**Hand-over after the data-centre visit: 400G active optical cable**

The customer links switches and network cards in neighbouring racks. They want a ready-made optical cable with a permanently attached QSFP-DD plug at each end, carrying eight 50G lanes each way. A technician swaps the whole cable with the rack running, one-handed and without tools.

**Volume:** 50,000 cables a year.

**Port, fixed by the QSFP-DD standard (mm):**
- Body in the cage 18.35 × 8.5, 58.3 long from the tip.
- Stop face 10.1 behind the tip, in a recess at least 10.6 × 1.2.
- The cage's two spring flaps catch the plug's sides 29.6 behind the stop face. They must be lifted outward to free it.
- Card edge 16.4 wide, 1.0 thick, 76 pads, 2.25 from the label face.
- The host connector reaches 2.9 behind the stop face and is 18.2 wide beside the card.
- The opposite face carries the host's riding heat sink: flat, at least 13 wide, no label.

**Targets:**
- At least 1 m of reach between plugs; whole cable at most 130 g.
- Outside the cage, at most 21 wide and 10 high in any position, because ports are packed. The plug itself at most 70 out from the cage, so that the cable can turn inside the rack door.
- Latched plug holds 125 N. The cable entry and whatever the technician pulls each bear 90 N.
- Release with at most 30 N; the latch resets unaided.
- At most 10 W a plug at 3.3 V. The host keeps the case below 70 °C.
- No fibre bent tighter than 30 radius, inside the plug too.
- Class A radio emissions. Dry indoor use.

**Cost:** at most 8 dollars a plug for everything except electronics, optics and cable.

**Our means:** board assembly, clean-room bonding, optical test and a small machine shop. Regular suppliers cover turning, rubber and plastics moulding, stamping, casting, extrusion, springs, plating, laser cutting, circuit boards and converted sheet goods.

# The design

**What the port leaves free**

The port fixes the outside of the plug, the card edge and the latch positions. My freedom lies inside 8.5 mm of height and in the part outside the cage. Three load cases matter: 125 N on the latch shoulders, 90 N on the cable, and 90 N on the release. At two plugs a cable, I need 100,000 plugs a year.

I make the cable about 1.1 m between plugs. As coiled, 2.5 turns at 59 mm mean radius give 0.93 m, and the leads add 0.2 m.

**Two cast shells that meet at the cable's axis**

The plug must be metal all round for the emission limit. Machined aluminium would be lighter. But at an estimated five minutes a shell and 60 dollars an hour, two shells cost 10 dollars, more than the whole 8-dollar allowance. I choose hot-chamber zinc die castings, nickel plated.

Zinc is heavy, and a solid plug would weigh about 97 g, so both shells are hollow with 0.9 mm floors, 0.75 mm under the label. Casting asks for 1.5° of draft. The heat sink face is skimmed flat afterwards.

Four screws would be the plain way to close the shells. Beside the 13.2 mm board, though, only (18.35 − 13.2)/2 = 2.6 mm remains, less than a 3 mm M1.6 head. So the cover's toes go under two hooks of the base at the front, and two M1.6 × 6 screws sit behind the board with 3.5 mm of thread. The hooks cost two side slides in the die.

Along each side a conductive silicone bead, 0.6 mm high in a 0.45 mm groove, is squeezed by a quarter. The board rests on a ledge of the base and the cover stays 0.15 mm clear of it, so board thickness cannot hold the seam open.

**Freeing the flaps with a straight pull**

A swinging bail needs a finger opening of some 15 mm. Upright, it breaks the 10 mm height limit. A slider pulled straight back stays inside the plug's outline.

The slider is one piece of 0.4 mm stainless 304 from a progressive die: two arms joined by a bridge. Each arm carries a hump with a 20° ramp, and 2 mm of travel lifts the flap by up to 2 × tan 20° = 0.7 mm. A 45° ramp would need only 0.7 mm of travel, but about 2.5 times the pull against the flaps at a friction of 0.2. With my estimate of 12 N for them, that makes 30 N, and the springs come on top. The flap never gets over the crest, so it helps push the slider back.

The cable occupies the middle, so two springs lie beside it. Each has 0.3 mm wire, 1.5 mm mean diameter and 15 coils, which gives 1.4 N/mm. Fitted with 1.6 mm of preload, the pair pushes with 4.5 N at rest and 10 N at full travel.

Steps on the arms then meet the nose's rear wall, and further pull draws the plug out. At 90 N the four contacts, 0.55 × 0.4 mm each, bear 102 MPa on average. The tab pulls below the axis, so the lower two may see up to twice that.

A nylon tab is moulded over the bridge, which saves a joint and its assembly. It ends 34 mm behind the nose, 7.7 mm beyond the boot, so fingers reach it past the cable.

**Pulling on yarn, not on glass**

Clamping the 3 mm jacket between the shells is cheapest, but a jacket stretches and would pass the pull to the fibres. Instead a soft copper ring crimps the cable's aramid yarn onto a turned brass anchor, whose two flanges straddle a wall formed by both shells. The square front flange bears on 13.9 mm² round the 5.3 mm hole: 90/13.9 = 6.5 MPa on average, more at the flange's rim because of the wall's draft.

Resin locks the fibres in the last 2 mm of the anchor. From there to the optics they run in a slack bow, drawn at 45 mm radius. A straight run would have no slack for heat.

The bow sets the nose's length. With a nose 7 mm shorter and loose seats, it would need 0.2 mm of slack for an estimated 0.19 mm of play, heat and casting scatter. Left to itself it would then bend to about 23 mm, and to 17 with all play closed. So the fibres are potted in the plug's own base, which takes out the casting scatter, and epoxy fills the play behind the anchor's wall and in the board's notches. The cable's pull still bears on metal.

What remains is an estimated 0.05 mm for heat, 0.04 for setting the bow's height within 0.2 mm and 0.02 for seating, so 0.11 mm of slack is enough. At worst it grows to 0.11 + 0.04 + 0.02 + 0.02 in the cold = 0.19 mm. Over 32.8 mm of free fibre, clamped at both ends, that gives a tightest radius of 32.8^1.5/(4π × √0.19) = 34 mm, and hardly less with the 0.9 mm step between ferrule and anchor. A slitted TPE boot, its collar trapped inside the rear wall, limits bending outside.

**Turning the light inside 6.7 mm**

The lasers and photodiodes lie flat on the board and face away from it. Fibres standing on them would need 30 mm to lie down, and the shells are 6.7 mm apart inside. So a clear moulded PPSU lens block stands over the dies, and its 45° face turns the light along the plug.

A standard MT ferrule locates on two 0.7 mm pins. A 0.25 mm spring-steel clip presses it home with about 10 N, an estimate. The base's floor lies 0.2 mm behind the clip and keeps it on.

**Heat to both faces**

The processor and the converter face the heat sink side, each with a silicone pad against a pedestal of the base. The processor gives 5.5 W through a 10 × 10 mm pad, 1.15 mm thick when squeezed, at 8 W/mK: 5.5 × 0.00115/(8 × 0.0001) = 8 K.

The lens block covers the optical dies, so their heat goes through the board to a third pad under the cover. All pads start at 1.5 mm and are squeezed by 23%. With a firmer silicone cushion near the front, the third pad holds the board down on its ledge.

**Bought and converted parts**

Processor, ferrule, fibre, resin, epoxy, screws and the conductive entry ring are catalogue goods. The board is a low-loss FR4 laminate. Pads, cushion and polyester label are die cut, which keeps tooling cheap.

**Order of assembly**

1. Solder the board, bond the dies and glue the lens block.
2. Thread boot, crimp ring and anchor with its conductive ring on the cable, and fit the ferrule.
3. Mate and clip the ferrule. Lay board and anchor in the plug's own base, drawn apart against its posts and wall, set the bow over a gauge and pot the fibres. Lift them out, crimp, and slide the boot up.
4. Lay pads, seam beads, slider with its tab, and springs in the same base.
5. Lower in board, anchor and boot, put epoxy in the board's notches and behind the anchor's wall, then add the optics pad and the cushion.
6. Hook the cover in front, swing it down and drive the screws, with the card edge held forward and the cable back until the epoxy has set. Stick on the label.

**Check against the brief**

- **Lanes:** 16 fibres serve eight lanes each way; the 50G link is to be tested. Converter and optical dies aren't in the model yet, only their room.
- **Port sizes:** met, except that the 76 pads must still be drawn. Body 18.35 × 8.5; stop face at 10.1 in a 12.6 × 1.5 recess; shoulders 29.6 behind it; card 16.4 × 1.0, 2.25 from the label face; heat sink face flat over about 17.7, at least 13 being asked, and unlabelled. The front wall stands 0.3 behind the connector's room.
- **Reach and mass:** met, about 1.1 m against 1, and 117 g against 130, of which the cable is about 8.
- **Room outside the cage:** met, 19 × 9 mm against 21 × 10, and 69 mm out against 70 with the tab fully pulled.
- **Latch, 125 N:** to be tested. Outside the slider's arms the flat shoulders offer 0.37 × 1.5 mm at four places, about 2.2 mm², so 57 MPa. Zinc bears that, but the flaps' hold is shallow. If they slip, the shoulders' 0.35 mm bevel must shrink.
- **Cable, 90 N:** to be tested. The anchor's thinnest section sees 30 MPa, but the grip of the crimp is unproven; should it fail, the spigot needs deeper grooves or more length.
- **Release part, 90 N:** to be tested. The average stresses in the steel are low, but the lower stop contacts and the nylon's hold on the steel need a pull test. At up to 204 MPa those contacts reach the yield of annealed 304, about 205, so the sheet must be cold-rolled or the steps higher.
- **Release force and reset:** to be tested. I estimate 22 N.
- **Power:** to be measured. The budget is 8.5 W a plug against 10; beyond the processor's 5.5 W, the other 3 must still be itemised.
- **Fibre radius, 30 mm:** not yet shown inside the plug; I estimate 34 at the tightest. The limit is reached at 0.25 mm of slack, so the bow must be set accurately and measured on the first plugs. Bend-insensitive fibre rated for 7.5 mm leaves a reserve. Outside, the boot's hold on the bend under a sideways pull is to be tested.
- **Emissions:** to be tested.
- **Tool-free swap:** one hand pulls the tab, without tools, provided the release force is confirmed. For a running rack, staggered pads and an inrush limit have yet to be designed.
- **Cost:** not costed; suppliers' prices for 100,000 plugs must be added up against the 8 dollars before release. Castings, the one-piece slider, the overmoulded tab and die-cut sheets serve it.

With the case at 70 °C I estimate 82 °C at the lasers and 87 °C at the converter, both to be measured and compared with the parts' ratings. Nothing is watertight, which dry indoor use allows.

design.py (build123d, millimetres) builds the pieces and their assembly, and ends with product, the parts list, where each made piece names the folder of its shop programs. Its other words: bodies: what moves as one, the first standing still; joins: how the copies of a body hold; joints: a tree, each at 0 in the pose drawn; flexible: thin and springy; stops: copies that meet at the end of a range; springs: their two ends; cables: drawn only; order: each copy with the way it comes from, and how far; show: about six seconds of the product at work; set: formed after fitting; yearly: how many are made in a year; spec: the ratings, loads, sizes and flows of such a product; tools: tool points with their payload.

FILE: design.py
"""400G active optical cable: two QSFP-DD plugs, label side up, on a coiled fibre cable.

In a plug, y runs from the tip toward the cable, and z = 0 is the seam of the shells and the cable's axis.
"""
from math import cos, radians, sin, tan

from build123d import *


# QSFP-DD module
WIDTH, HALF, NOSE_Y = 18.35, 4.25, 58.3
STOP_Y, STOP_W, STOP_DEEP = 10.1, 12.6, 1.5
SHOULDER_Y = STOP_Y + 29.6
CARD_W, CARD_Y, CARD_Z, BOARD_T, CARD_BEVEL = 16.4, 1.7, 1.0, 1.0, 0.3
LEGACY_Y, HOST_Y = STOP_Y - 2.5, STOP_Y + 2.9  # where a plain QSFP card's edge lies, and the face of the host's connector
MOUTH_Y, MOUTH_Z = HOST_Y + 0.3, -0.6  # the side walls begin behind the room for the QSFP-DD host connector

# Shells
WALL, DRAFT, EDGE_R = 0.9, 1.5, 0.3
INNER = HALF - WALL
NOSE_W, END_Y, NOSE_RISE = 19, 91.3, 0.5
GROOVES, GROOVE_PITCH, GROOVE_W, GROOVE_DEEP = 8, 2.1, 0.8, 0.4
LIP_W, GUARD_YS, GUARD_DROP, CORNER_Y = 14.2, (2, 6), 0.3, 7.7
LABEL, LABEL_R, LABEL_T, LABEL_Y, LABEL_DEEP = (14, 32), 0.5, 0.1, 35.3, 0.15
SCREW_X, SCREW_Y, SCREW_D, SCREW_PITCH, SCREW_L, HEAD_D, HEAD_H = 5.6, 55.3, 1.6, 0.35, 6, 3, 1.6
SEAT_D, SEAT_Z, CLEAR_D = 3.4, 2.5, 1.8
ROOM_W, ROOM_YS, BOSS = 12, (MOUTH_Y + WALL, 76), 4.8  # room for the board's parts, and screw bosses
BULKHEAD_YS, SADDLE_D = (80, 83), 5.3  # wall that holds the anchor
REAR_Y, BAY_W = END_Y - 2, 9.6  # rear wall, and bays on both sides of the bulkhead
HOOK_X, HOOK_YS, HOOK_ZS, HOOK_GAP, TOE_LEAD = 6.7, (15, 16.2), (1.3, 2.4), 0.25, 0.4  # front hooks
POST_X, POST_Y, POST_D = 5.9, 33.5, 1.4  # posts in the board's notches
GASKET_X, GASKET_YS, GASKET_GROOVE = 7, (18, 78.5), (0.6, 0.45)
GASKET = [(-0.25, 0), (0.25, 0), (0.25, 0.1), (0.08, 0.6), (-0.08, 0.6), (-0.25, 0.1)]  # the bead's section

# Release
TRAVEL, PLAY = 2, 0.15
SHEET, BEND_R, ARM_X, ARM_H, ARM_Y = 0.4, 0.4, 8.25, 5, SHOULDER_Y + 0.5
SLOT_W, FLUTE_Y = 0.7, 20
LET_OFF = 0.35  # bevel on the shoulder's edge, over which a lifted flap rides out
TIP_H, RAMP_Y, RAMP_ANGLE, RAMP_RISE, TUCK_ANGLE = 2, SHOULDER_Y - 0.1, 20, 0.7, 30
CREST_Y = RAMP_Y - RAMP_RISE / tan(radians(RAMP_ANGLE))  # reaches the shoulder at the end of the stroke
TIP_Y, KEEPER_YS = 33, (32.5, 36)  # each arm ends in a tongue that stays behind a lip of the shells
EMBOSS_L, EMBOSS_W, EMBOSS_R, EMBOSS_Y = 9, 1.6, 0.5, 50.8  # meets the cage's shielding fingers
STOP_H, STEP_Y, NECK_H, NECK_Y = 6.4, 75, 4.6, REAR_Y - TRAVEL  # the step down to the neck ends the stroke
SPRING_X, SPRING_D, SPRING_WIRE, SPRING_L = 6.75, 1.8, 0.3, 9  # as fitted
LUG_Y, LUG_X = REAR_Y - SPRING_L, SPRING_X - SPRING_D / 2
LUG_WINDOW, LUG_ROOT = (3.5, 2.8), LUG_Y + 0.7
BRIDGE_Y, BRIDGE_L, BRIDGE_Z, KEY_D = END_Y + 2.5, 3, -3.35, 1.2  # inside the tab
ARM_RUNS = [(ARM_H, ARM_Y, NECK_Y), (STOP_H, STEP_Y, NECK_Y), (NECK_H, STEP_Y, BRIDGE_Y + BRIDGE_L / 2)]
TIP_LINE = [(ARM_X, ARM_Y), (ARM_X, RAMP_Y), (ARM_X + RAMP_RISE, CREST_Y), (ARM_X, CREST_Y - RAMP_RISE / tan(radians(TUCK_ANGLE))), (ARM_X, TIP_Y)]
LUG_LINE = [(ARM_X, LUG_ROOT), (ARM_X, LUG_Y - SHEET / 2), (LUG_X, LUG_Y - SHEET / 2)]
BRIDGE_LINE = [(0, BRIDGE_Z), (ARM_X, BRIDGE_Z), (ARM_X, 0)]

# Pull tab and boot, from the nose's rear face
TAB_GAP, TAB_L, TAB_R, RAIL_W, TAB_ZS, WEB_Z = 0.1, 34, 5.5, 2.1, (-4.15, -1.7), -2.55
WINDOW_YS, CHEEK_Z, CHEEK_YS = (5, 24.5), 3.1, (5, 7)
STUDS, STUD_PITCH, STUD_Y, STUD_D, STUD_H = (8, 3), 1.4, 28.4, 0.9, 0.2  # grip on the thumb plate
CABLE_D, BOOT_L, BOOT_Z = 3, 26.3, -2.4
BLOCK_W, BLOCK_L, BLOCK_Z, SWELL_DS, TAIL_DS = 13, 12.3, 1.5, (6.6, 6.2), (5.6, 4.2)
FRAME_W, FRAME_H, FRAME_RAIL, BAR_YS = 11.8, 1.6, 0.9, (22, 25.2)
SLITS, SWELL_SLITS, SLIT_Y, SLIT_PITCH, SLIT_W, SLIT_DEEP = 4, 2, 14.2, 2.4, 0.7, 0.45
COLLAR, COLLAR_Y, BOOT_NECK, BORE_DRAFT = (9, 6), -3.8, (7, 4.8), 0.55

# Cable anchor and crimp, from the bulkhead's front face
SADDLE_L = BULKHEAD_YS[1] - BULKHEAD_YS[0]
SQUARE, FLANGE_D, FLANGE_T, BARREL_D, SPIGOT_D, SPIGOT_L = 6, 5.9, 1, 5.2, 3.4, 4
ANCHOR_BORE, BORE_CHAMFER, POTTING_L = 2.4, 0.4, 2
FLARE_D, FLARE_L = 3.1, 3.5  # the bore widens toward the fibres' bow
SEAT_GAP, GLUE_GAP = 0.085, 0.175  # at the seam; the bulkhead's draft brings the front flange's rim to bear, and epoxy fills the gap at the rear one
SPIGOT_Y = SADDLE_L + GLUE_GAP + FLANGE_T
JACKET_Y = BULKHEAD_YS[0] + SPIGOT_Y + SPIGOT_L  # in the plug
RING_BORE, RING_CORD, RING_GROOVE = 3.5, 1.2, 1.6
GRIP_YS, GRIP_W, GRIP_DEEP = (SPIGOT_Y + 1.3, SPIGOT_Y + 2.7), 0.7, 0.15
CRIMP_L, CRIMP_WALL, CRIMP_BORE = 8, 0.3, 2.8

# Board and optics
BOARD_W, BOARD_END = 13.2, 52.3
DSP, DSP_H, DSP_Y, BUCK_H, BUCK_Y = 11, 1.5, 26.5, 2, 17.4
PAD_T, PAD_SQUEEZED, PAD_R, DSP_PAD, BUCK_PAD, OPTICS_PAD = 1.5, 1.15, 1, (10, 10), (4, 4), (9, 7.5)
CUSHION, CUSHION_Y = (9, 3), 20.2  # with the optics pad, it holds the board down on the base's ledge
LENS, PORT_Y, MIRROR_Y, BEAM_Z, DIE_ROOM = (9, 9.4, 3.4), 43.4, -4.4, 1.9, (7, 6.8, 0.7)
LENS_R, LENS_SAG, FOCUS = 0.3, 0.025, 0.5  # dies and fibre ends both lie at the focus
BARB_Z, BARB_H, BARB_ANGLE, LEAD_IN = 2.6, 1.3, 22, 0.9
DIES_Y = PORT_Y + MIRROR_Y
LANES, FIBRE_PITCH, ROW_PITCH = 8, 0.25, 0.5
MT, MT_FLANGE, MT_BOOT, PIN_D, PIN_PITCH, PIN_L = (6.4, 8, 2.5), (7, 2, 3), (3, 2, 1.4), 0.7, 4.6, 1.6  # MT ferrule, two rows
RIBBON, FORK_Y, PIN_TIP = (2, 0.7), MT[1] - 2, 0.2
BOW_YS, BOW_Z, FIBRE_R = (57.7, 71.5, 84), 1, 45  # corners of the fibres' slack bow
CLIP_T, CLIP_R, CLIP_W, CLIP_FORK, CLIP_Z, CLIP_TIP_Z, CLIP_BITE = 0.25, 1, 8, 3.4, 4, 1.8, 0.4

PLUGS = [Location((-62.69, 5.21, HALF), -14), Location((58.95, -6.69, HALF), -17)]
COIL = (41, 185)
COIL_RS = [63.5, 62] + [60.3] * 7 + [58.5] + [57] * 8 + [59.5, 63, 63.5]  # its radius at each eighth of a turn
COIL_LIFTS = [0] * 17 + [2.8, 3, 1.5, 0]  # the last half turn crosses over the others

SIDES, CUT = (-1, 1), Mode.SUBTRACT
UP = (Align.CENTER, Align.CENTER, Align.MIN)
BACK = (Align.CENTER, Align.MIN, Align.CENTER)


def about(middle, size):
    return middle - size / 2, middle + size / 2


def block(width, ys, zs, x=0, r=0, edge=0, slope=DRAFT, mode=Mode.ADD):
    """A rectangle at the first z, extruded with draft to the second, where its edge is rounded: in the middle, or a pair at -x and x."""
    start, height = Plane.XY.offset(zs[0]), zs[1] - zs[0]
    with BuildPart() as body:
        with BuildSketch(start) as plan:
            Rectangle(width, ys[1] - ys[0])
            if r:
                fillet(plan.vertices(), r)
        extrude(amount=height)
        if slope:
            draft(body.faces().sort_by(Axis.Z)[1:-1], start, slope if height > 0 else -slope)
        if edge:
            fillet(body.faces().sort_by(Axis.Z)[-1 if height > 0 else 0].edges(), edge)
    with Locations(*[(side, sum(ys) / 2) for side in sorted({-x, x})]):
        return add(body.part, mode=mode)


def across(points, xs, mode=Mode.ADD):
    """A side view (y, z), extruded from one x to the other."""
    with BuildSketch(Plane.YZ.offset(xs[0])) as side:
        Polygon(*points, align=None)
    return extrude(side.sketch, xs[1] - xs[0], dir=(1, 0, 0), mode=mode)


def turned(points, mode=Mode.ADD):
    """A half section (radius, y), revolved about the cable's axis."""
    with BuildSketch() as section:
        Polygon(*points, align=None)
    return revolve(section.sketch, Axis.Y, mode=mode)


def bent(plane, points, width, thickness=SHEET, radius=BEND_R):
    """A strip of sheet along a middle line with rounded bends, centred on the plane."""
    with BuildSketch(plane) as section:
        with BuildLine():
            FilletPolyline(*points, radius=radius + thickness / 2)
        trace(line_width=thickness)
    return extrude(section.sketch, width / 2, both=True)


def shell(rise):
    """What base and cover have in common, lying under the seam."""
    with BuildPart() as half:
        for z, edge in ((0, 0), (-HALF, EDGE_R)):
            block(WIDTH, (0, NOSE_Y + 1), (-INNER, z), edge=edge)
        channel = ARM_X - SLOT_W / 2 + 1
        block(2, (SHOULDER_Y, NOSE_Y + 2), (0, -ARM_H / 2 - PLAY), channel, mode=CUT)  # its front end is the latch shoulder
        for width, ys, x in ((2, (FLUTE_Y, KEEPER_YS[0]), channel), (2, (KEEPER_YS[1], SHOULDER_Y + 1), channel), (SLOT_W, (FLUTE_Y + 1, SHOULDER_Y), ARM_X)):
            block(width, ys, (0, -TIP_H / 2 - PLAY), x, mode=CUT)
        with BuildSketch(), Locations((-WIDTH / 2, SHOULDER_Y), (WIDTH / 2, SHOULDER_Y)):
            Polygon((-LET_OFF, 0), (0, -2 * LET_OFF), (LET_OFF, 0), (0, 2 * LET_OFF), align=None)
        extrude(amount=-ARM_H / 2 - PLAY, mode=CUT)
        for z, edge in ((0, 0), (-HALF - rise, EDGE_R)):
            block(NOSE_W, (NOSE_Y, END_Y), (-INNER, z), r=0.4, edge=edge)
        with BuildPart(mode=CUT) as room:
            with BuildSketch() as plan:
                with Locations((0, ROOM_YS[0])):
                    Rectangle(ROOM_W, ROOM_YS[1] - ROOM_YS[0], align=(Align.CENTER, Align.MIN))
                with Locations((-SCREW_X, SCREW_Y), (SCREW_X, SCREW_Y)):
                    Rectangle(BOSS, BOSS, mode=CUT)
                fillet(plan.vertices(), 0.8)
            extrude(amount=-INNER)
            draft(room.faces().sort_by(Axis.Z)[1:-1], Plane.XY, -DRAFT)
            fillet(room.faces().sort_by(Axis.Z)[0].edges(), 0.4)
        for ys in ((ROOM_YS[1] - 2, BULKHEAD_YS[0]), (BULKHEAD_YS[1], REAR_Y)):
            block(BAY_W, ys, (0, -INNER), r=0.6, edge=0.3, mode=CUT)
        with Locations((0, BULKHEAD_YS[0] + SADDLE_L / 2)):
            Cylinder(SADDLE_D / 2, SADDLE_L + 1, rotation=(90, 0, 0), mode=CUT)
        block(BOOT_NECK[0], (REAR_Y - 1, END_Y + 1), (0, -BOOT_NECK[1] / 2), mode=CUT)
        for height, ys in ((ARM_H, (NOSE_Y - 1, STEP_Y)), (STOP_H, (STEP_Y - 1, REAR_Y)), (NECK_H, (REAR_Y - 1, END_Y + 1))):
            block(SLOT_W, ys, (0, -height / 2 - PLAY), ARM_X, mode=CUT)
        trough = ARM_X - LUG_X + PLAY
        block(trough, (LUG_Y - SHEET, REAR_Y), (0, -SPRING_D / 2 - PLAY), ARM_X - trough / 2, slope=0, mode=CUT)
    return half.part


def stop_recess(mode=CUT):
    return block(STOP_W, (-12, STOP_Y), (-HALF, STOP_DEEP - HALF), r=0.4, mode=mode)


def screw_seats(mode=CUT):
    with Locations((-SCREW_X, SCREW_Y, SEAT_Z), (SCREW_X, SCREW_Y, SEAT_Z)):
        return Cone(SEAT_D / 2 - 0.1, SEAT_D / 2, HALF - SEAT_Z, align=UP, mode=mode)


def pedestal(pad, y, zs):
    return block(pad[0], about(y, pad[1]), zs, r=PAD_R, slope=-DRAFT)


def make_base(tapped=True):
    """The shell under the host's heat sink."""
    with BuildPart() as base:
        add(shell(0))
        block(BOARD_W + 0.1, (MOUTH_Y, BOARD_END), (0, CARD_Z))  # ledge for the board, which laps the seam
        block(CARD_W, (MOUTH_Y, HOOK_YS[0]), (0, CARD_Z))  # it runs into the hooks
        block(ROOM_W, (ROOM_YS[0], BOARD_END + 2), (0, CARD_Z), r=0.8, slope=-DRAFT, mode=CUT)
        block(GASKET_GROOVE[0], (GASKET_YS[0] - 0.5, GASKET_YS[1] + 0.5), (0, -GASKET_GROOVE[1]), GASKET_X, mode=CUT)
        block(WIDTH - 1.5, (-1, MOUTH_Y), (0, -INNER), mode=CUT)
        across([(-1, -INNER), (1, -INNER), (CORNER_Y, MOUTH_Z), (MOUTH_Y, MOUTH_Z), (MOUTH_Y, 1), (-1, 1)], about(0, NOSE_W), CUT)
        block(LIP_W, (0, MOUTH_Y + 0.5), (-INNER, STOP_DEEP - INNER))
        stop_recess()
        (y0, y1), (z0, z1) = HOOK_YS, HOOK_ZS
        hook = across([(MOUTH_Y, 0), (y0, 0), (y0, z0), (y1, z0), (y1, z1), (MOUTH_Y, z1)], (HOOK_X, WIDTH / 2 - 0.1))
        mirror(hook, Plane.YZ)
        for pad, y, height in ((DSP_PAD, DSP_Y, DSP_H), (BUCK_PAD, BUCK_Y, BUCK_H)):
            pedestal(pad, y, (CARD_Z - height - PAD_SQUEEZED, -INNER))
        with Locations((-POST_X, POST_Y, -INNER), (POST_X, POST_Y, -INNER)):
            Cone(POST_D / 2 + 0.1, POST_D / 2 - 0.03, INNER + CARD_Z + BOARD_T - PLAY, align=UP)
        if tapped:
            with Locations((-SCREW_X, SCREW_Y), (SCREW_X, SCREW_Y)):
                Hole(SCREW_D / 2, HALF)
    return base.part


def make_cover():
    """The shell with the label and the ribbed nose."""
    toe, root, board = HOOK_YS[0] + HOOK_GAP, HOOK_YS[1] + HOOK_GAP, CARD_Z + BOARD_T
    with BuildPart() as cover:
        add(shell(NOSE_RISE), rotation=(0, 180, 0))
        over = HOOK_ZS[1] + HOOK_GAP
        wedge = [(root, 0), (toe, PLAY), (toe, HOOK_ZS[0] - PLAY), (toe + TOE_LEAD, HOOK_ZS[0]), (root, HOOK_ZS[0])]  # the toes draw the seam shut
        across([(-1, 0), *wedge, (root, over), (MOUTH_Y, over), (MOUTH_Y, INNER), (-1, INNER)], about(0, NOSE_W), CUT)
        block(2 * HOOK_X + 0.1, (MOUTH_Y, BOARD_END + 0.3), (0, board + PLAY), mode=CUT)  # clears the thickest board
        for ys, z in (((-1, GUARD_YS[0]), INNER), ((0, CORNER_Y), HALF - GUARD_DROP), ((GUARD_YS[1], CORNER_Y), INNER)):
            block(3, ys, (HALF, z), LIP_W / 2 + 1.5, slope=0, mode=CUT)
        for pad, y in ((OPTICS_PAD, DIES_Y), (CUSHION, CUSHION_Y)):
            pedestal(pad, y, (board + PAD_SQUEEZED, INNER))
        block(LABEL[0] + 0.5, about(LABEL_Y, LABEL[1] + 0.5), (HALF, HALF - LABEL_DEEP), r=0.7, mode=CUT)
        with BuildSketch(Plane.XZ.offset(-END_Y - 1)):
            with Locations((0, HALF + NOSE_RISE)), GridLocations(GROOVE_PITCH, 0, GROOVES, 1):
                Trapezoid(GROOVE_W, GROOVE_DEEP, 70, rotation=180, align=(Align.CENTER, Align.MIN))
        extrude(amount=END_Y - NOSE_Y + 2, mode=CUT)
        screw_seats()
        with Locations((-SCREW_X, SCREW_Y), (SCREW_X, SCREW_Y)):
            Hole(CLEAR_D / 2, HALF)
    return cover.part


def make_slider():
    """Two arms on a bridge. The humps near their tips wedge the cage's flaps out; the flaps never get past the crests, so they help the slider back."""
    inside = ARM_X - SHEET / 2
    with BuildPart() as slider:
        with BuildSketch(Plane.YZ.offset(inside)):
            for height, start, end in ARM_RUNS:
                with Locations((start, 0)):
                    RectangleRounded(end - start, height, 0.2, align=(Align.MIN, Align.CENTER))
            with Locations((LUG_ROOT, 0)):
                RectangleRounded(*LUG_WINDOW, 0.2, align=(Align.MAX, Align.CENTER), mode=CUT)
        extrude(amount=SHEET)
        bent(Plane.XY, TIP_LINE, TIP_H)
        bent(Plane.XY, LUG_LINE, SPRING_D)
        bent(Plane.XZ.offset(-BRIDGE_Y), BRIDGE_LINE, BRIDGE_L)
        for x, mode in ((inside + SHEET, Mode.ADD), (inside, CUT)):
            with BuildSketch(Plane.YZ.offset(x)), Locations((EMBOSS_Y, 0)):
                RectangleRounded(EMBOSS_L + 2 * RAMP_RISE, EMBOSS_W + 2 * RAMP_RISE, EMBOSS_R + RAMP_RISE)
            extrude(amount=RAMP_RISE, taper=45, mode=mode)
        with Locations(Plane.YZ.offset(ARM_X)), Locations((BRIDGE_Y, 0)):
            Hole(KEY_D / 2, SHEET)
        mirror(about=Plane.YZ)
        with Locations((0, BRIDGE_Y, BRIDGE_Z)):
            Hole(KEY_D / 2, SHEET)
    return slider.part


def tab_hollow(mode=CUT):
    return block(NOSE_W - 2 * RAIL_W, (-12, TAB_L - RAIL_W), (TAB_ZS[1], WEB_Z), r=TAB_R - RAIL_W, edge=0.4, mode=mode)


def make_tab():
    """A loop with a thumb plate, moulded over the slider's bridge."""
    low, top = TAB_ZS
    with BuildPart() as tab:
        with BuildSketch(Plane.XY.offset(top)) as plan:
            with Locations((0, TAB_GAP)):
                Rectangle(NOSE_W, TAB_L - TAB_GAP, align=(Align.CENTER, Align.MIN))
            fillet(plan.vertices().group_by(Axis.Y)[-1], TAB_R)
        extrude(amount=low - top, taper=DRAFT)
        tab_hollow()
        block(NOSE_W - 2 * RAIL_W - 1, WINDOW_YS, (WEB_Z, low), r=1.5, mode=CUT)
        block(RAIL_W, (TAB_GAP, CHEEK_YS[1]), (top, CHEEK_Z), (NOSE_W - RAIL_W) / 2, slope=1)
        across([(CHEEK_YS[1], top), (CHEEK_YS[1], CHEEK_Z), (CHEEK_YS[0], CHEEK_Z)], about(0, NOSE_W), CUT)
        fillet(tab.faces().sort_by(Axis.Z)[-2:].edges(), EDGE_R)
        with Locations((0, STUD_Y, WEB_Z)), GridLocations(STUD_PITCH, STUD_PITCH, *STUDS):
            Cone(STUD_D / 2, STUD_D / 2 - STUD_H, STUD_H, align=UP)
        with Locations((0, -END_Y)):
            add(make_slider(), mode=CUT)
    return tab.part


def boot_bore(mode=CUT):
    """Its mouth is widened over the crimp ring."""
    neck, mouth = CABLE_D / 2 + (BOOT_L - COLLAR_Y) * tan(radians(BORE_DRAFT)), SPIGOT_D / 2 + CRIMP_WALL + PLAY
    return turned([(0, COLLAR_Y), (mouth, COLLAR_Y), (mouth - 0.1, COLLAR_Y + 0.7), (neck, REAR_Y - END_Y), (CABLE_D / 2, BOOT_L), (0, BOOT_L)], mode)

def make_boot():
    """A block with a slitted tail, inside a flat frame."""
    with BuildPart() as boot:
        for z in (FRAME_H / 2, -FRAME_H / 2):
            block(FRAME_W, (1, BAR_YS[1]), (0, z), r=1.2)
        for z in (FRAME_H / 2, -FRAME_H / 2):
            block(FRAME_W - 2 * FRAME_RAIL, (2, BAR_YS[0]), (0, z), r=0.5, slope=-DRAFT, mode=CUT)
        for z in (BLOCK_Z, BOOT_Z):
            block(BLOCK_W, (0, BLOCK_L), (0, z), r=1.5, edge=0.5)
        turned([(0, 0), (SWELL_DS[0] / 2, 0), (SWELL_DS[1] / 2, BLOCK_L - 0.5), (TAIL_DS[0] / 2, BLOCK_L + 0.3), (TAIL_DS[1] / 2, BOOT_L), (0, BOOT_L)])
        split(bisect_by=Plane.XY.offset(BOOT_Z))
        for k in range(1, SWELL_SLITS + 1):
            block(SWELL_DS[0], about(SLIT_Y - k * SLIT_PITCH, SLIT_W), (SWELL_DS[1] / 2 - SLIT_DEEP, HALF), slope=0, mode=CUT)
        for k in range(SLITS):
            y = SLIT_Y + k * SLIT_PITCH
            radius = (TAIL_DS[0] + (TAIL_DS[1] - TAIL_DS[0]) * (y - BLOCK_L) / (BOOT_L - BLOCK_L)) / 2
            block(TAIL_DS[0], about(y, SLIT_W), (radius - SLIT_DEEP, HALF), slope=0, mode=CUT)
            block(1, about(y - SLIT_PITCH / 2, SLIT_W), (-HALF, HALF), radius - SLIT_DEEP + 0.6, slope=0, mode=CUT)
        for side in SIDES:
            block(BOOT_NECK[0], (REAR_Y - END_Y - 0.5, 0.5), (0, side * BOOT_NECK[1] / 2))
            block(COLLAR[0], (COLLAR_Y, REAR_Y - END_Y), (0, side * COLLAR[1] / 2))
        boot_bore()
    return boot.part

def make_anchor():
    """Two flanges straddle the bulkhead; the front one is square, so that the shells keep it from turning. The yarn is crimped on the spigot."""
    front, rear, end = -SEAT_GAP, SADDLE_L + GLUE_GAP, SPIGOT_Y + SPIGOT_L
    bore, flange, barrel, spigot = ANCHOR_BORE / 2, FLANGE_D / 2, BARREL_D / 2, SPIGOT_D / 2
    with BuildPart() as anchor:
        with BuildSketch(Plane.XZ.offset(-front)):
            Rectangle(SQUARE, SQUARE)
            Circle(bore, mode=CUT)
        extrude(amount=FLANGE_T)
        turned([(bore, front), (barrel, front), (barrel, rear), (flange, rear), (flange, SPIGOT_Y), (spigot, SPIGOT_Y),
                (spigot, end - 0.2), (spigot - 0.2, end), (bore, end)])
        for y, width, root in ((SADDLE_L / 2, RING_GROOVE, RING_BORE / 2), *((y, GRIP_W, spigot - GRIP_DEEP) for y in GRIP_YS)):
            y0, y1 = about(y, width)
            turned([(root, y0), (flange, y0), (flange, y1), (root, y1)], CUT)
        turned([(0, front - FLANGE_T), (FLARE_D / 2, front - FLANGE_T), (bore, front - FLANGE_T + FLARE_L), (0, front - FLANGE_T + FLARE_L)], CUT)
        chamfer(anchor.faces().sort_by(Axis.Y)[0].inner_wires()[0].edges(), BORE_CHAMFER)
    return anchor.part


def make_potting():
    """Resin that locks the fibres in the spigot, so that no pull of the cable reaches the ferrule."""
    with BuildPart() as potting:
        with BuildSketch(Plane.XZ):
            Circle(ANCHOR_BORE / 2 - 0.01)
            Rectangle(*RIBBON, mode=CUT)
        extrude(amount=POTTING_L)
    return potting.part


def make_crimp_ring():
    """As crimped: wide on the spigot, necked down on the jacket."""
    inside = [(SPIGOT_D / 2, 0), (SPIGOT_D / 2, SPIGOT_L), (CRIMP_BORE / 2, SPIGOT_L + 1), (CRIMP_BORE / 2, CRIMP_L)]
    with BuildPart() as ring:
        turned(inside + [(r + CRIMP_WALL, y) for r, y in reversed(inside)])
    return ring.part


def make_board():
    """The bare board, its chip side up."""
    with BuildPart() as board:
        with BuildSketch() as outline:
            for width, end in ((CARD_W, HOST_Y - 0.1), (BOARD_W, BOARD_END)):
                with Locations((0, CARD_Y)):
                    Rectangle(width, end - CARD_Y, align=(Align.CENTER, Align.MIN))
            fillet(outline.vertices(), 0.5)
            with Locations((-POST_X - 1, POST_Y), (POST_X + 1, POST_Y)):
                SlotCenterToCenter(2, POST_D + 0.1, mode=CUT)
        extrude(amount=BOARD_T)
        for face, inward in ((0, CARD_BEVEL), (BOARD_T, -CARD_BEVEL)):
            across([(CARD_Y, face), (CARD_Y + CARD_BEVEL, face), (CARD_Y, face + inward)], about(0, CARD_W), CUT)
    return board.part


def mirror_groove(mode=CUT):
    low, top = BEAM_Z - 0.4, LENS[2]
    return across([(MIRROR_Y - 0.4, low), (MIRROR_Y + top - BEAM_Z, top), (MIRROR_Y - 1.5, top), (MIRROR_Y - 1.4, low)], about(0, 3), mode)


def make_lens_block():
    """Stands over the dies; its 45 degree face turns their light into the ferrule."""
    width, length, height = LENS
    with BuildPart() as lens:
        for z in (0, height):
            block(width, (-length - 1, 1), (BARB_Z, z))
        foot = BARB_H * tan(radians(BARB_ANGLE)) - length
        across([(0, 0), (0, height), (LEAD_IN - length, height), (-length, BARB_Z), (foot, BARB_Z - BARB_H), (foot + 0.05, 0)], about(0, width), Mode.INTERSECT)  # barb and lead-in for the clip
        block(DIE_ROOM[0], about(MIRROR_Y, DIE_ROOM[1]), (0, DIE_ROOM[2]), r=0.8, edge=0.5, mode=CUT)
        mirror_groove()
        with BuildSketch(Plane.XZ), Locations((0, BEAM_Z)):
            RectangleRounded(3, 1.4, 0.3)
        extrude(amount=FOCUS, taper=DRAFT, mode=CUT)
        with BuildSketch(Plane.XZ), Locations((-PIN_PITCH / 2, BEAM_Z), (PIN_PITCH / 2, BEAM_Z)):
            Circle(PIN_D / 2 - 0.005)
        pins = extrude(amount=-PIN_L)
        chamfer(pins.edges().group_by(Axis.Y)[-1], PIN_TIP)
        for face in (Plane((0, MIRROR_Y, DIE_ROOM[2])), Plane((0, -FOCUS, BEAM_Z), (1, 0, 0), (0, -1, 0))):
            with Locations(face.offset(LENS_R - LENS_SAG)), GridLocations(FIBRE_PITCH, ROW_PITCH, LANES, 2):
                Sphere(LENS_R)  # a lens for each die and each fibre
    return lens.part


def make_ferrule():
    with BuildPart() as ferrule:
        Box(*MT, align=BACK)
        for size, y in ((MT_FLANGE, MT[1] - MT_FLANGE[1]), (MT_BOOT, MT[1])):
            with Locations((0, y)):
                Box(*size, align=BACK)
        with Locations(Plane.XZ), GridLocations(PIN_PITCH, 0, 2, 1):
            Hole(PIN_D / 2, MT[1])
        with Locations((0, MT[1])):
            Box(RIBBON[0], MT_BOOT[1], RIBBON[1], align=BACK, mode=CUT)
    return ferrule.part


def make_ribbon():
    """The bared end of the cable's 16 fibres, in a slack bow from ferrule to anchor"""
    start, drop = PORT_Y + MT[1], CARD_Z - BEAM_Z
    with BuildPart() as ribbon:
        with BuildLine(Plane.YZ):
            FilletPolyline((start, drop), *zip(BOW_YS, (drop, BOW_Z, 0)), (JACKET_Y, 0), radius=FIBRE_R)
        with BuildSketch(Plane.XZ.offset(-start)), Locations((0, drop)):
            Rectangle(*RIBBON)
        sweep()
    return ribbon.part


def clip_line():
    """The clip's middle line (y, z): one leg lies under the barb, the other is drawn a little into the ferrule, which it seats with about 10 N."""
    lean, half = tan(radians(BARB_ANGLE)), CLIP_T / 2 / cos(radians(BARB_ANGLE))
    front = [(-LENS[1] - half + (BARB_Z - z) * lean, z) for z in (CLIP_TIP_Z, CLIP_Z)]
    rear = [(MT[1] + half - CLIP_BITE + (z - CLIP_TIP_Z) * lean, z) for z in (CLIP_Z, CLIP_TIP_Z)]
    return front + rear


def make_clip():
    with BuildPart() as clip:
        bent(Plane.YZ, clip_line(), CLIP_W, CLIP_T, CLIP_R)
        block(CLIP_FORK, (FORK_Y, MT[1] + 3), (0, CLIP_Z + 1), r=0.5, slope=0, mode=CUT)
    return clip.part


def make_sheet(size, thickness, r):
    with BuildPart() as sheet:
        block(size[0], about(0, size[1]), (0, thickness), r=r, slope=0)
    return sheet.part


def make_label():
    return make_sheet(LABEL, LABEL_T, LABEL_R)


def make_processor_pad():
    return make_sheet(DSP_PAD, PAD_T, PAD_R)


def make_optics_pad():
    return make_sheet(OPTICS_PAD, PAD_T, PAD_R)


def make_converter_pad():
    return make_sheet(BUCK_PAD, PAD_T, PAD_R)


def make_cushion():
    return make_sheet(CUSHION, PAD_T, PAD_R)


def make_processor():
    with BuildPart() as chip:
        Box(DSP, DSP, DSP_H, align=UP)
    return chip.part


def make_seam_gasket():
    with BuildPart() as gasket:
        with BuildSketch(Plane.XZ.offset(-GASKET_YS[1])):
            Polygon(*GASKET, align=None)
        extrude(amount=GASKET_YS[1] - GASKET_YS[0])
    return gasket.part


def make_entry_gasket():
    with BuildPart() as ring:
        Torus((RING_BORE + RING_CORD) / 2, RING_CORD / 2)
    return ring.part


def make_spring():
    with BuildPart() as spring:
        Cylinder(SPRING_D / 2, SPRING_L, align=UP)
        Hole(SPRING_D / 2 - SPRING_WIRE)
    return spring.part


def make_screw():
    with BuildPart() as screw:
        Cylinder(HEAD_D / 2, HEAD_H, align=UP)
        Cylinder(SCREW_D / 2, SCREW_L, align=(Align.CENTER, Align.CENTER, Align.MAX))
        with BuildSketch(Plane.XY.offset(HEAD_H)):
            RegularPolygon(0.75, 6, major_radius=False)
        extrude(amount=-0.9, mode=CUT)
    return screw.part


ALONG = Rot(-90, 0, 0)
BOARD_PLACE = Pos(0, 0, CARD_Z + BOARD_T) * Rot(0, 180, 0)  # chips toward the heat sink
CHIPS = [plug * BOARD_PLACE * Pos(0, 0, BOARD_T) for plug in PLUGS]

if __name__ == "__main__":
    base, cover, slider, tab, boot, label = make_base(), make_cover(), make_slider(), make_tab(), make_boot(), make_label()
    anchor, crimp_ring, entry_gasket, seam_gasket = make_anchor(), make_crimp_ring(), make_entry_gasket(), make_seam_gasket()
    board, lens_block, ferrule, ribbon, clip = make_board(), make_lens_block(), make_ferrule(), make_ribbon(), make_clip()
    processor, processor_pad, optics_pad, spring, screw = make_processor(), make_processor_pad(), make_optics_pad(), make_spring(), make_screw()
    converter_pad, cushion, potting = make_converter_pad(), make_cushion(), make_potting()
    assembly = Compound(children=[
        *[p * base for p in PLUGS],  # Base
        *[p * cover for p in PLUGS],  # Cover
        *[p * Pos(s * SCREW_X, SCREW_Y, SEAT_Z) * screw for p in PLUGS for s in SIDES],  # Screw
        *[p * Pos(0, LABEL_Y, HALF - LABEL_DEEP) * label for p in PLUGS],  # Label
        *[p * slider for p in PLUGS],  # Latch slider
        *[p * Pos(0, END_Y) * tab for p in PLUGS],  # Pull tab
        *[p * Pos(s * SPRING_X, LUG_Y) * ALONG * spring for p in PLUGS for s in SIDES],  # Return spring
        *[p * Pos(0, END_Y) * boot for p in PLUGS],  # Boot
        *[p * Pos(0, BULKHEAD_YS[0]) * anchor for p in PLUGS],  # Cable anchor
        *[p * Pos(0, BULKHEAD_YS[0] + SPIGOT_Y) * crimp_ring for p in PLUGS],  # Crimp ring
        *[p * Pos(0, BULKHEAD_YS[0] + SADDLE_L / 2) * ALONG * entry_gasket for p in PLUGS],  # Entry gasket
        *[p * Pos(s * GASKET_X, 0, -GASKET_GROOVE[1]) * seam_gasket for p in PLUGS for s in SIDES],  # Seam gasket
        *[p * BOARD_PLACE * board for p in PLUGS],  # Board
        *[c * Pos(0, DSP_Y) * processor for c in CHIPS],  # Signal processor
        *[c * Pos(0, PORT_Y) * lens_block for c in CHIPS],  # Lens block
        *[c * Pos(0, PORT_Y, BEAM_Z) * ferrule for c in CHIPS],  # Ferrule
        *[c * Pos(0, PORT_Y) * clip for c in CHIPS],  # Ferrule clip
        *[p * ribbon for p in PLUGS],  # Fibre ribbon
        *[p * Pos(0, JACKET_Y) * potting for p in PLUGS],  # Fibre potting
        *[c * Pos(0, DSP_Y, DSP_H + PAD_SQUEEZED - PAD_T) * processor_pad for c in CHIPS],  # Processor pad
        *[p * Pos(0, DIES_Y, CARD_Z + BOARD_T) * optics_pad for p in PLUGS],  # Optics pad
        *[c * Pos(0, BUCK_Y, BUCK_H + PAD_SQUEEZED - PAD_T) * converter_pad for c in CHIPS],  # Converter pad
        *[p * Pos(0, CUSHION_Y, CARD_Z + BOARD_T) * cushion for p in PLUGS],  # Board cushion
    ])


def at(plug, x, y, z):
    return list((plug * Pos(x, y, z)).position)


def way(plug, x, y, z):
    return list((plug * Pos(x, y, z)).position - plug.position)


def cable_run():
    """From one crimp, clockwise two and a half times round the coil, to the other."""
    ends = [[["plugs", at(p, 0, y, 0), way(p, 0, s, 0)] for y in (JACKET_Y, END_Y + BOOT_L, END_Y + TAB_L)[::s]] for p, s in zip(PLUGS, (1, -1))]
    coil = []
    for k, (r, lift) in enumerate(zip(COIL_RS, COIL_LIFTS)):
        a = radians(180 - 45 * k)
        coil.append(["plugs", [COIL[0] + r * cos(a), COIL[1] + r * sin(a), CABLE_D / 2 + lift], [sin(a), -cos(a), 0]])
    return ends[0] + coil + ends[1]


def steps(n, plug):
    """How one plug goes together."""
    one, two = lambda name: [f"{name}-{n}"], lambda name: [f"{name}-{2 * n - 1}", f"{name}-{2 * n}"]
    down, up, rear = {"from": [0, 0, 1], "travel": 15}, {"from": [0, 0, -1], "travel": 10}, {"from": way(plug, 0, 1, 0), "travel": 40}
    return [
        {"group": f"cable end {n}", "steps": [
            {"put": one("Cable anchor")}, {"put": one("Entry gasket"), **rear}, {"put": one("Fibre ribbon"), "in_place": "threaded"},
            {"put": one("Ferrule"), "from": way(plug, 0, -1, 0), "travel": 15}]},
        {"group": f"engine {n}", "steps": [
            {"put": one("Board")}, {"put": one("Signal processor"), **up},
            {"put": one("Lens block"), **up}, {"put": [f"@cable end {n}"], **rear}, {"put": one("Ferrule clip"), **up},
            {"put": one("Fibre potting"), "in_place": "poured"},  # board and anchor lie in the plug's own base meanwhile, and a gauge sets the bow
            {"put": one("Crimp ring"), **rear}, {"put": one("Boot"), **rear}]},  # both wait on the cable
        {"group": f"release {n}", "steps": [{"put": one("Latch slider")}, {"put": one("Pull tab"), **rear}]},  # the tab is moulded in place
        {"group": f"plug {n}", "steps": [
            {"put": one("Base")}, {"put": one("Processor pad") + one("Converter pad"), **down}, {"put": two("Seam gasket"), **down},
            {"put": [f"@release {n}"], **down}, {"put": two("Return spring"), **down}, {"put": [f"@engine {n}"], **down}, {"put": one("Optics pad") + one("Board cushion"), **down},
            {"put": one("Cover"), "turn": {"at": at(plug, 0, HOOK_YS[1], HOOK_ZS[0]), "axis": way(plug, 1, 0, 0), "angle": 3.5}, "path": [way(plug, 0, 1.5, 0.1), [0, 0, 15]]},
            {"put": two("Screw"), **down}, {"put": one("Label"), **down}]},
        {"put": [f"@plug {n}"], **down},
    ]


ENDS = list(enumerate(PLUGS, 1))

product = {
    "name": "400G QSFP-DD active optical cable",
    "yearly": 50000,
    "pieces": {
        "Base": {"folder": "base", "material": "zinc", "finish": "nickel",
                 "threads": [{"male": False, "d": SCREW_D, "pitch": SCREW_PITCH, "from": [s * SCREW_X, SCREW_Y, 0], "to": [s * SCREW_X, SCREW_Y, -HALF]} for s in SIDES]},
        "Cover": {"folder": "cover", "material": "zinc", "finish": "nickel"},
        "Screw": {"bought": "ISO4762 M1.6x6", "finish": "stainless steel"},  # with a thread-locking patch
        "Label": {"folder": "label", "material": "PET", "finish": "#c9cacf plastic"},
        "Latch slider": {"folder": "slider", "material": "stainless steel 304", "finish": "stainless steel"},
        "Pull tab": {"folder": "pull_tab", "material": "PA6", "finish": "white plastic"},
        "Return spring": {"folder": "spring", "material": "stainless steel 304", "finish": "stainless steel"},
        "Boot": {"folder": "boot", "material": "TPE", "finish": "black rubber"},
        "Cable anchor": {"folder": "anchor", "material": "brass C360", "finish": "nickel"},
        "Crimp ring": {"folder": "crimp_ring", "material": "copper", "finish": "copper", "set": True},
        "Entry gasket": {"bought": "ORING 3.5x1.2", "material": "silicone", "finish": "grey rubber"},  # filled with nickel and graphite
        "Seam gasket": {"folder": "seam_gasket", "material": "silicone", "finish": "grey rubber"},
        "Board": {"folder": "board", "material": "FR4", "finish": "green"},
        "Signal processor": {"bought": "8 x 50G PAM4 DSP chip, BGA 11 x 11, 0.8 V 5.5 W", "material": "silicon", "finish": "black plastic", "grams": 0.5},
        "Lens block": {"folder": "lens_block", "material": "PPSU", "finish": "clear"},
        "Ferrule": {"bought": "MT ferrule, two rows, multimode, with boot", "material": "PPS-GF40", "finish": "black plastic", "grams": 0.25},
        "Ferrule clip": {"folder": "ferrule_clip", "material": "stainless spring steel 301", "finish": "stainless steel", "flexible": True},
        "Fibre ribbon": {"bought": "OM4 fibre ribbon, bend-insensitive, 2 x 8 fibres 50/125", "material": "glass", "finish": "#27c4dc plastic", "grams": 0.03, "flexible": True},  # the cable's own fibres
        "Fibre potting": {"bought": "UV-curing acrylate resin, one drop", "material": "acrylic", "finish": "clear", "grams": 0.01},
        "Processor pad": {"folder": "processor_pad", "material": "silicone", "finish": "#d9a0a8 rubber"},  # ceramic-filled thermal pad, 8 W/mK
        "Optics pad": {"folder": "optics_pad", "material": "silicone", "finish": "#d9a0a8 rubber"},  # ceramic-filled thermal pad, 8 W/mK
        "Converter pad": {"folder": "converter_pad", "material": "silicone", "finish": "#d9a0a8 rubber"},  # ceramic-filled thermal pad, 8 W/mK
        "Board cushion": {"folder": "cushion", "material": "silicone", "finish": "black rubber"},  # solid, 40 Shore A, self-adhesive
    },
    "bodies": {"plugs": [], **{f"slider {n}": [f"Latch slider-{n}", f"Pull tab-{n}"] for n, p in ENDS}},
    "joins": [[f"{a}-{n}", f"{b}-{n}", how] for n, p in ENDS for a, b, how in (
        ("Pull tab", "Latch slider", "overmould"), ("Label", "Cover", "glue"), ("Crimp ring", "Cable anchor", "crimp"),
        ("Signal processor", "Board", "solder"), ("Lens block", "Board", "glue"), ("Fibre ribbon", "Ferrule", "glue"),
        ("Fibre potting", "Fibre ribbon", "glue"), ("Fibre potting", "Cable anchor", "glue"), ("Ferrule clip", "Lens block", "snap"), ("Board cushion", "Board", "glue"),
        ("Board", "Base", "glue"), ("Cable anchor", "Base", "glue"),  # epoxy fills their play
        ("Processor pad", "Base", "glue"), ("Converter pad", "Base", "glue"), ("Optics pad", "Board", "glue"))]  # the pads cling by their own tack
    + [[f"Seam gasket-{k}", f"Base-{n}", "glue"] for n, p in ENDS for k in (2 * n - 1, 2 * n)],
    "joints": [{"name": f"release {n}", "type": "slide", "on": "plugs", "moves": f"slider {n}", "at": at(p, 0, END_Y, 0), "axis": way(p, 0, 1, 0), "range": [0, TRAVEL]} for n, p in ENDS],
    "stops": [{"joint": f"release {n}", "at": end, "between": [f"Latch slider-{n}", f"Base-{n}"]} for n, p in ENDS for end in (0, TRAVEL)],
    "springs": [{"copy": f"Return spring-{2 * n - 1 + k}", "from": [f"slider {n}", at(p, s * SPRING_X, LUG_Y, 0)], "to": ["plugs", at(p, s * SPRING_X, REAR_Y, 0)]} for n, p in ENDS for k, s in enumerate(SIDES)],
    "cables": [{"d": CABLE_D, "finish": "#10c4e0 plastic", "through": cable_run()}],
    "order": [step for n, p in ENDS for step in steps(n, p)],
    "show": [{"move": {f"release {n}": to}, "seconds": seconds} for n, p in ENDS for to, seconds in ((TRAVEL, 1.5), (0, 0.5))]
    + [{"move": {"release 1": to, "release 2": to}, "seconds": 1} for to in (TRAVEL, 0)],
    "spec": {
        "mates": [["Base-1", "QSFP-DD module"], ["Ferrule-1", "MT ferrule"]],
        "swap": {"pull": way(PLUGS[0], 0, 1, 0), "grip": "Pull tab-1", "release": "release 1", "tools": False},
        "volts": 3.3, "watts": 17, "grams": 117,
        "loads": [{"on": f"{name}-1", "newtons": 90, "way": way(PLUGS[0], 0, 1, 0)} for name in ("Pull tab", "Cable anchor")],
    },
}
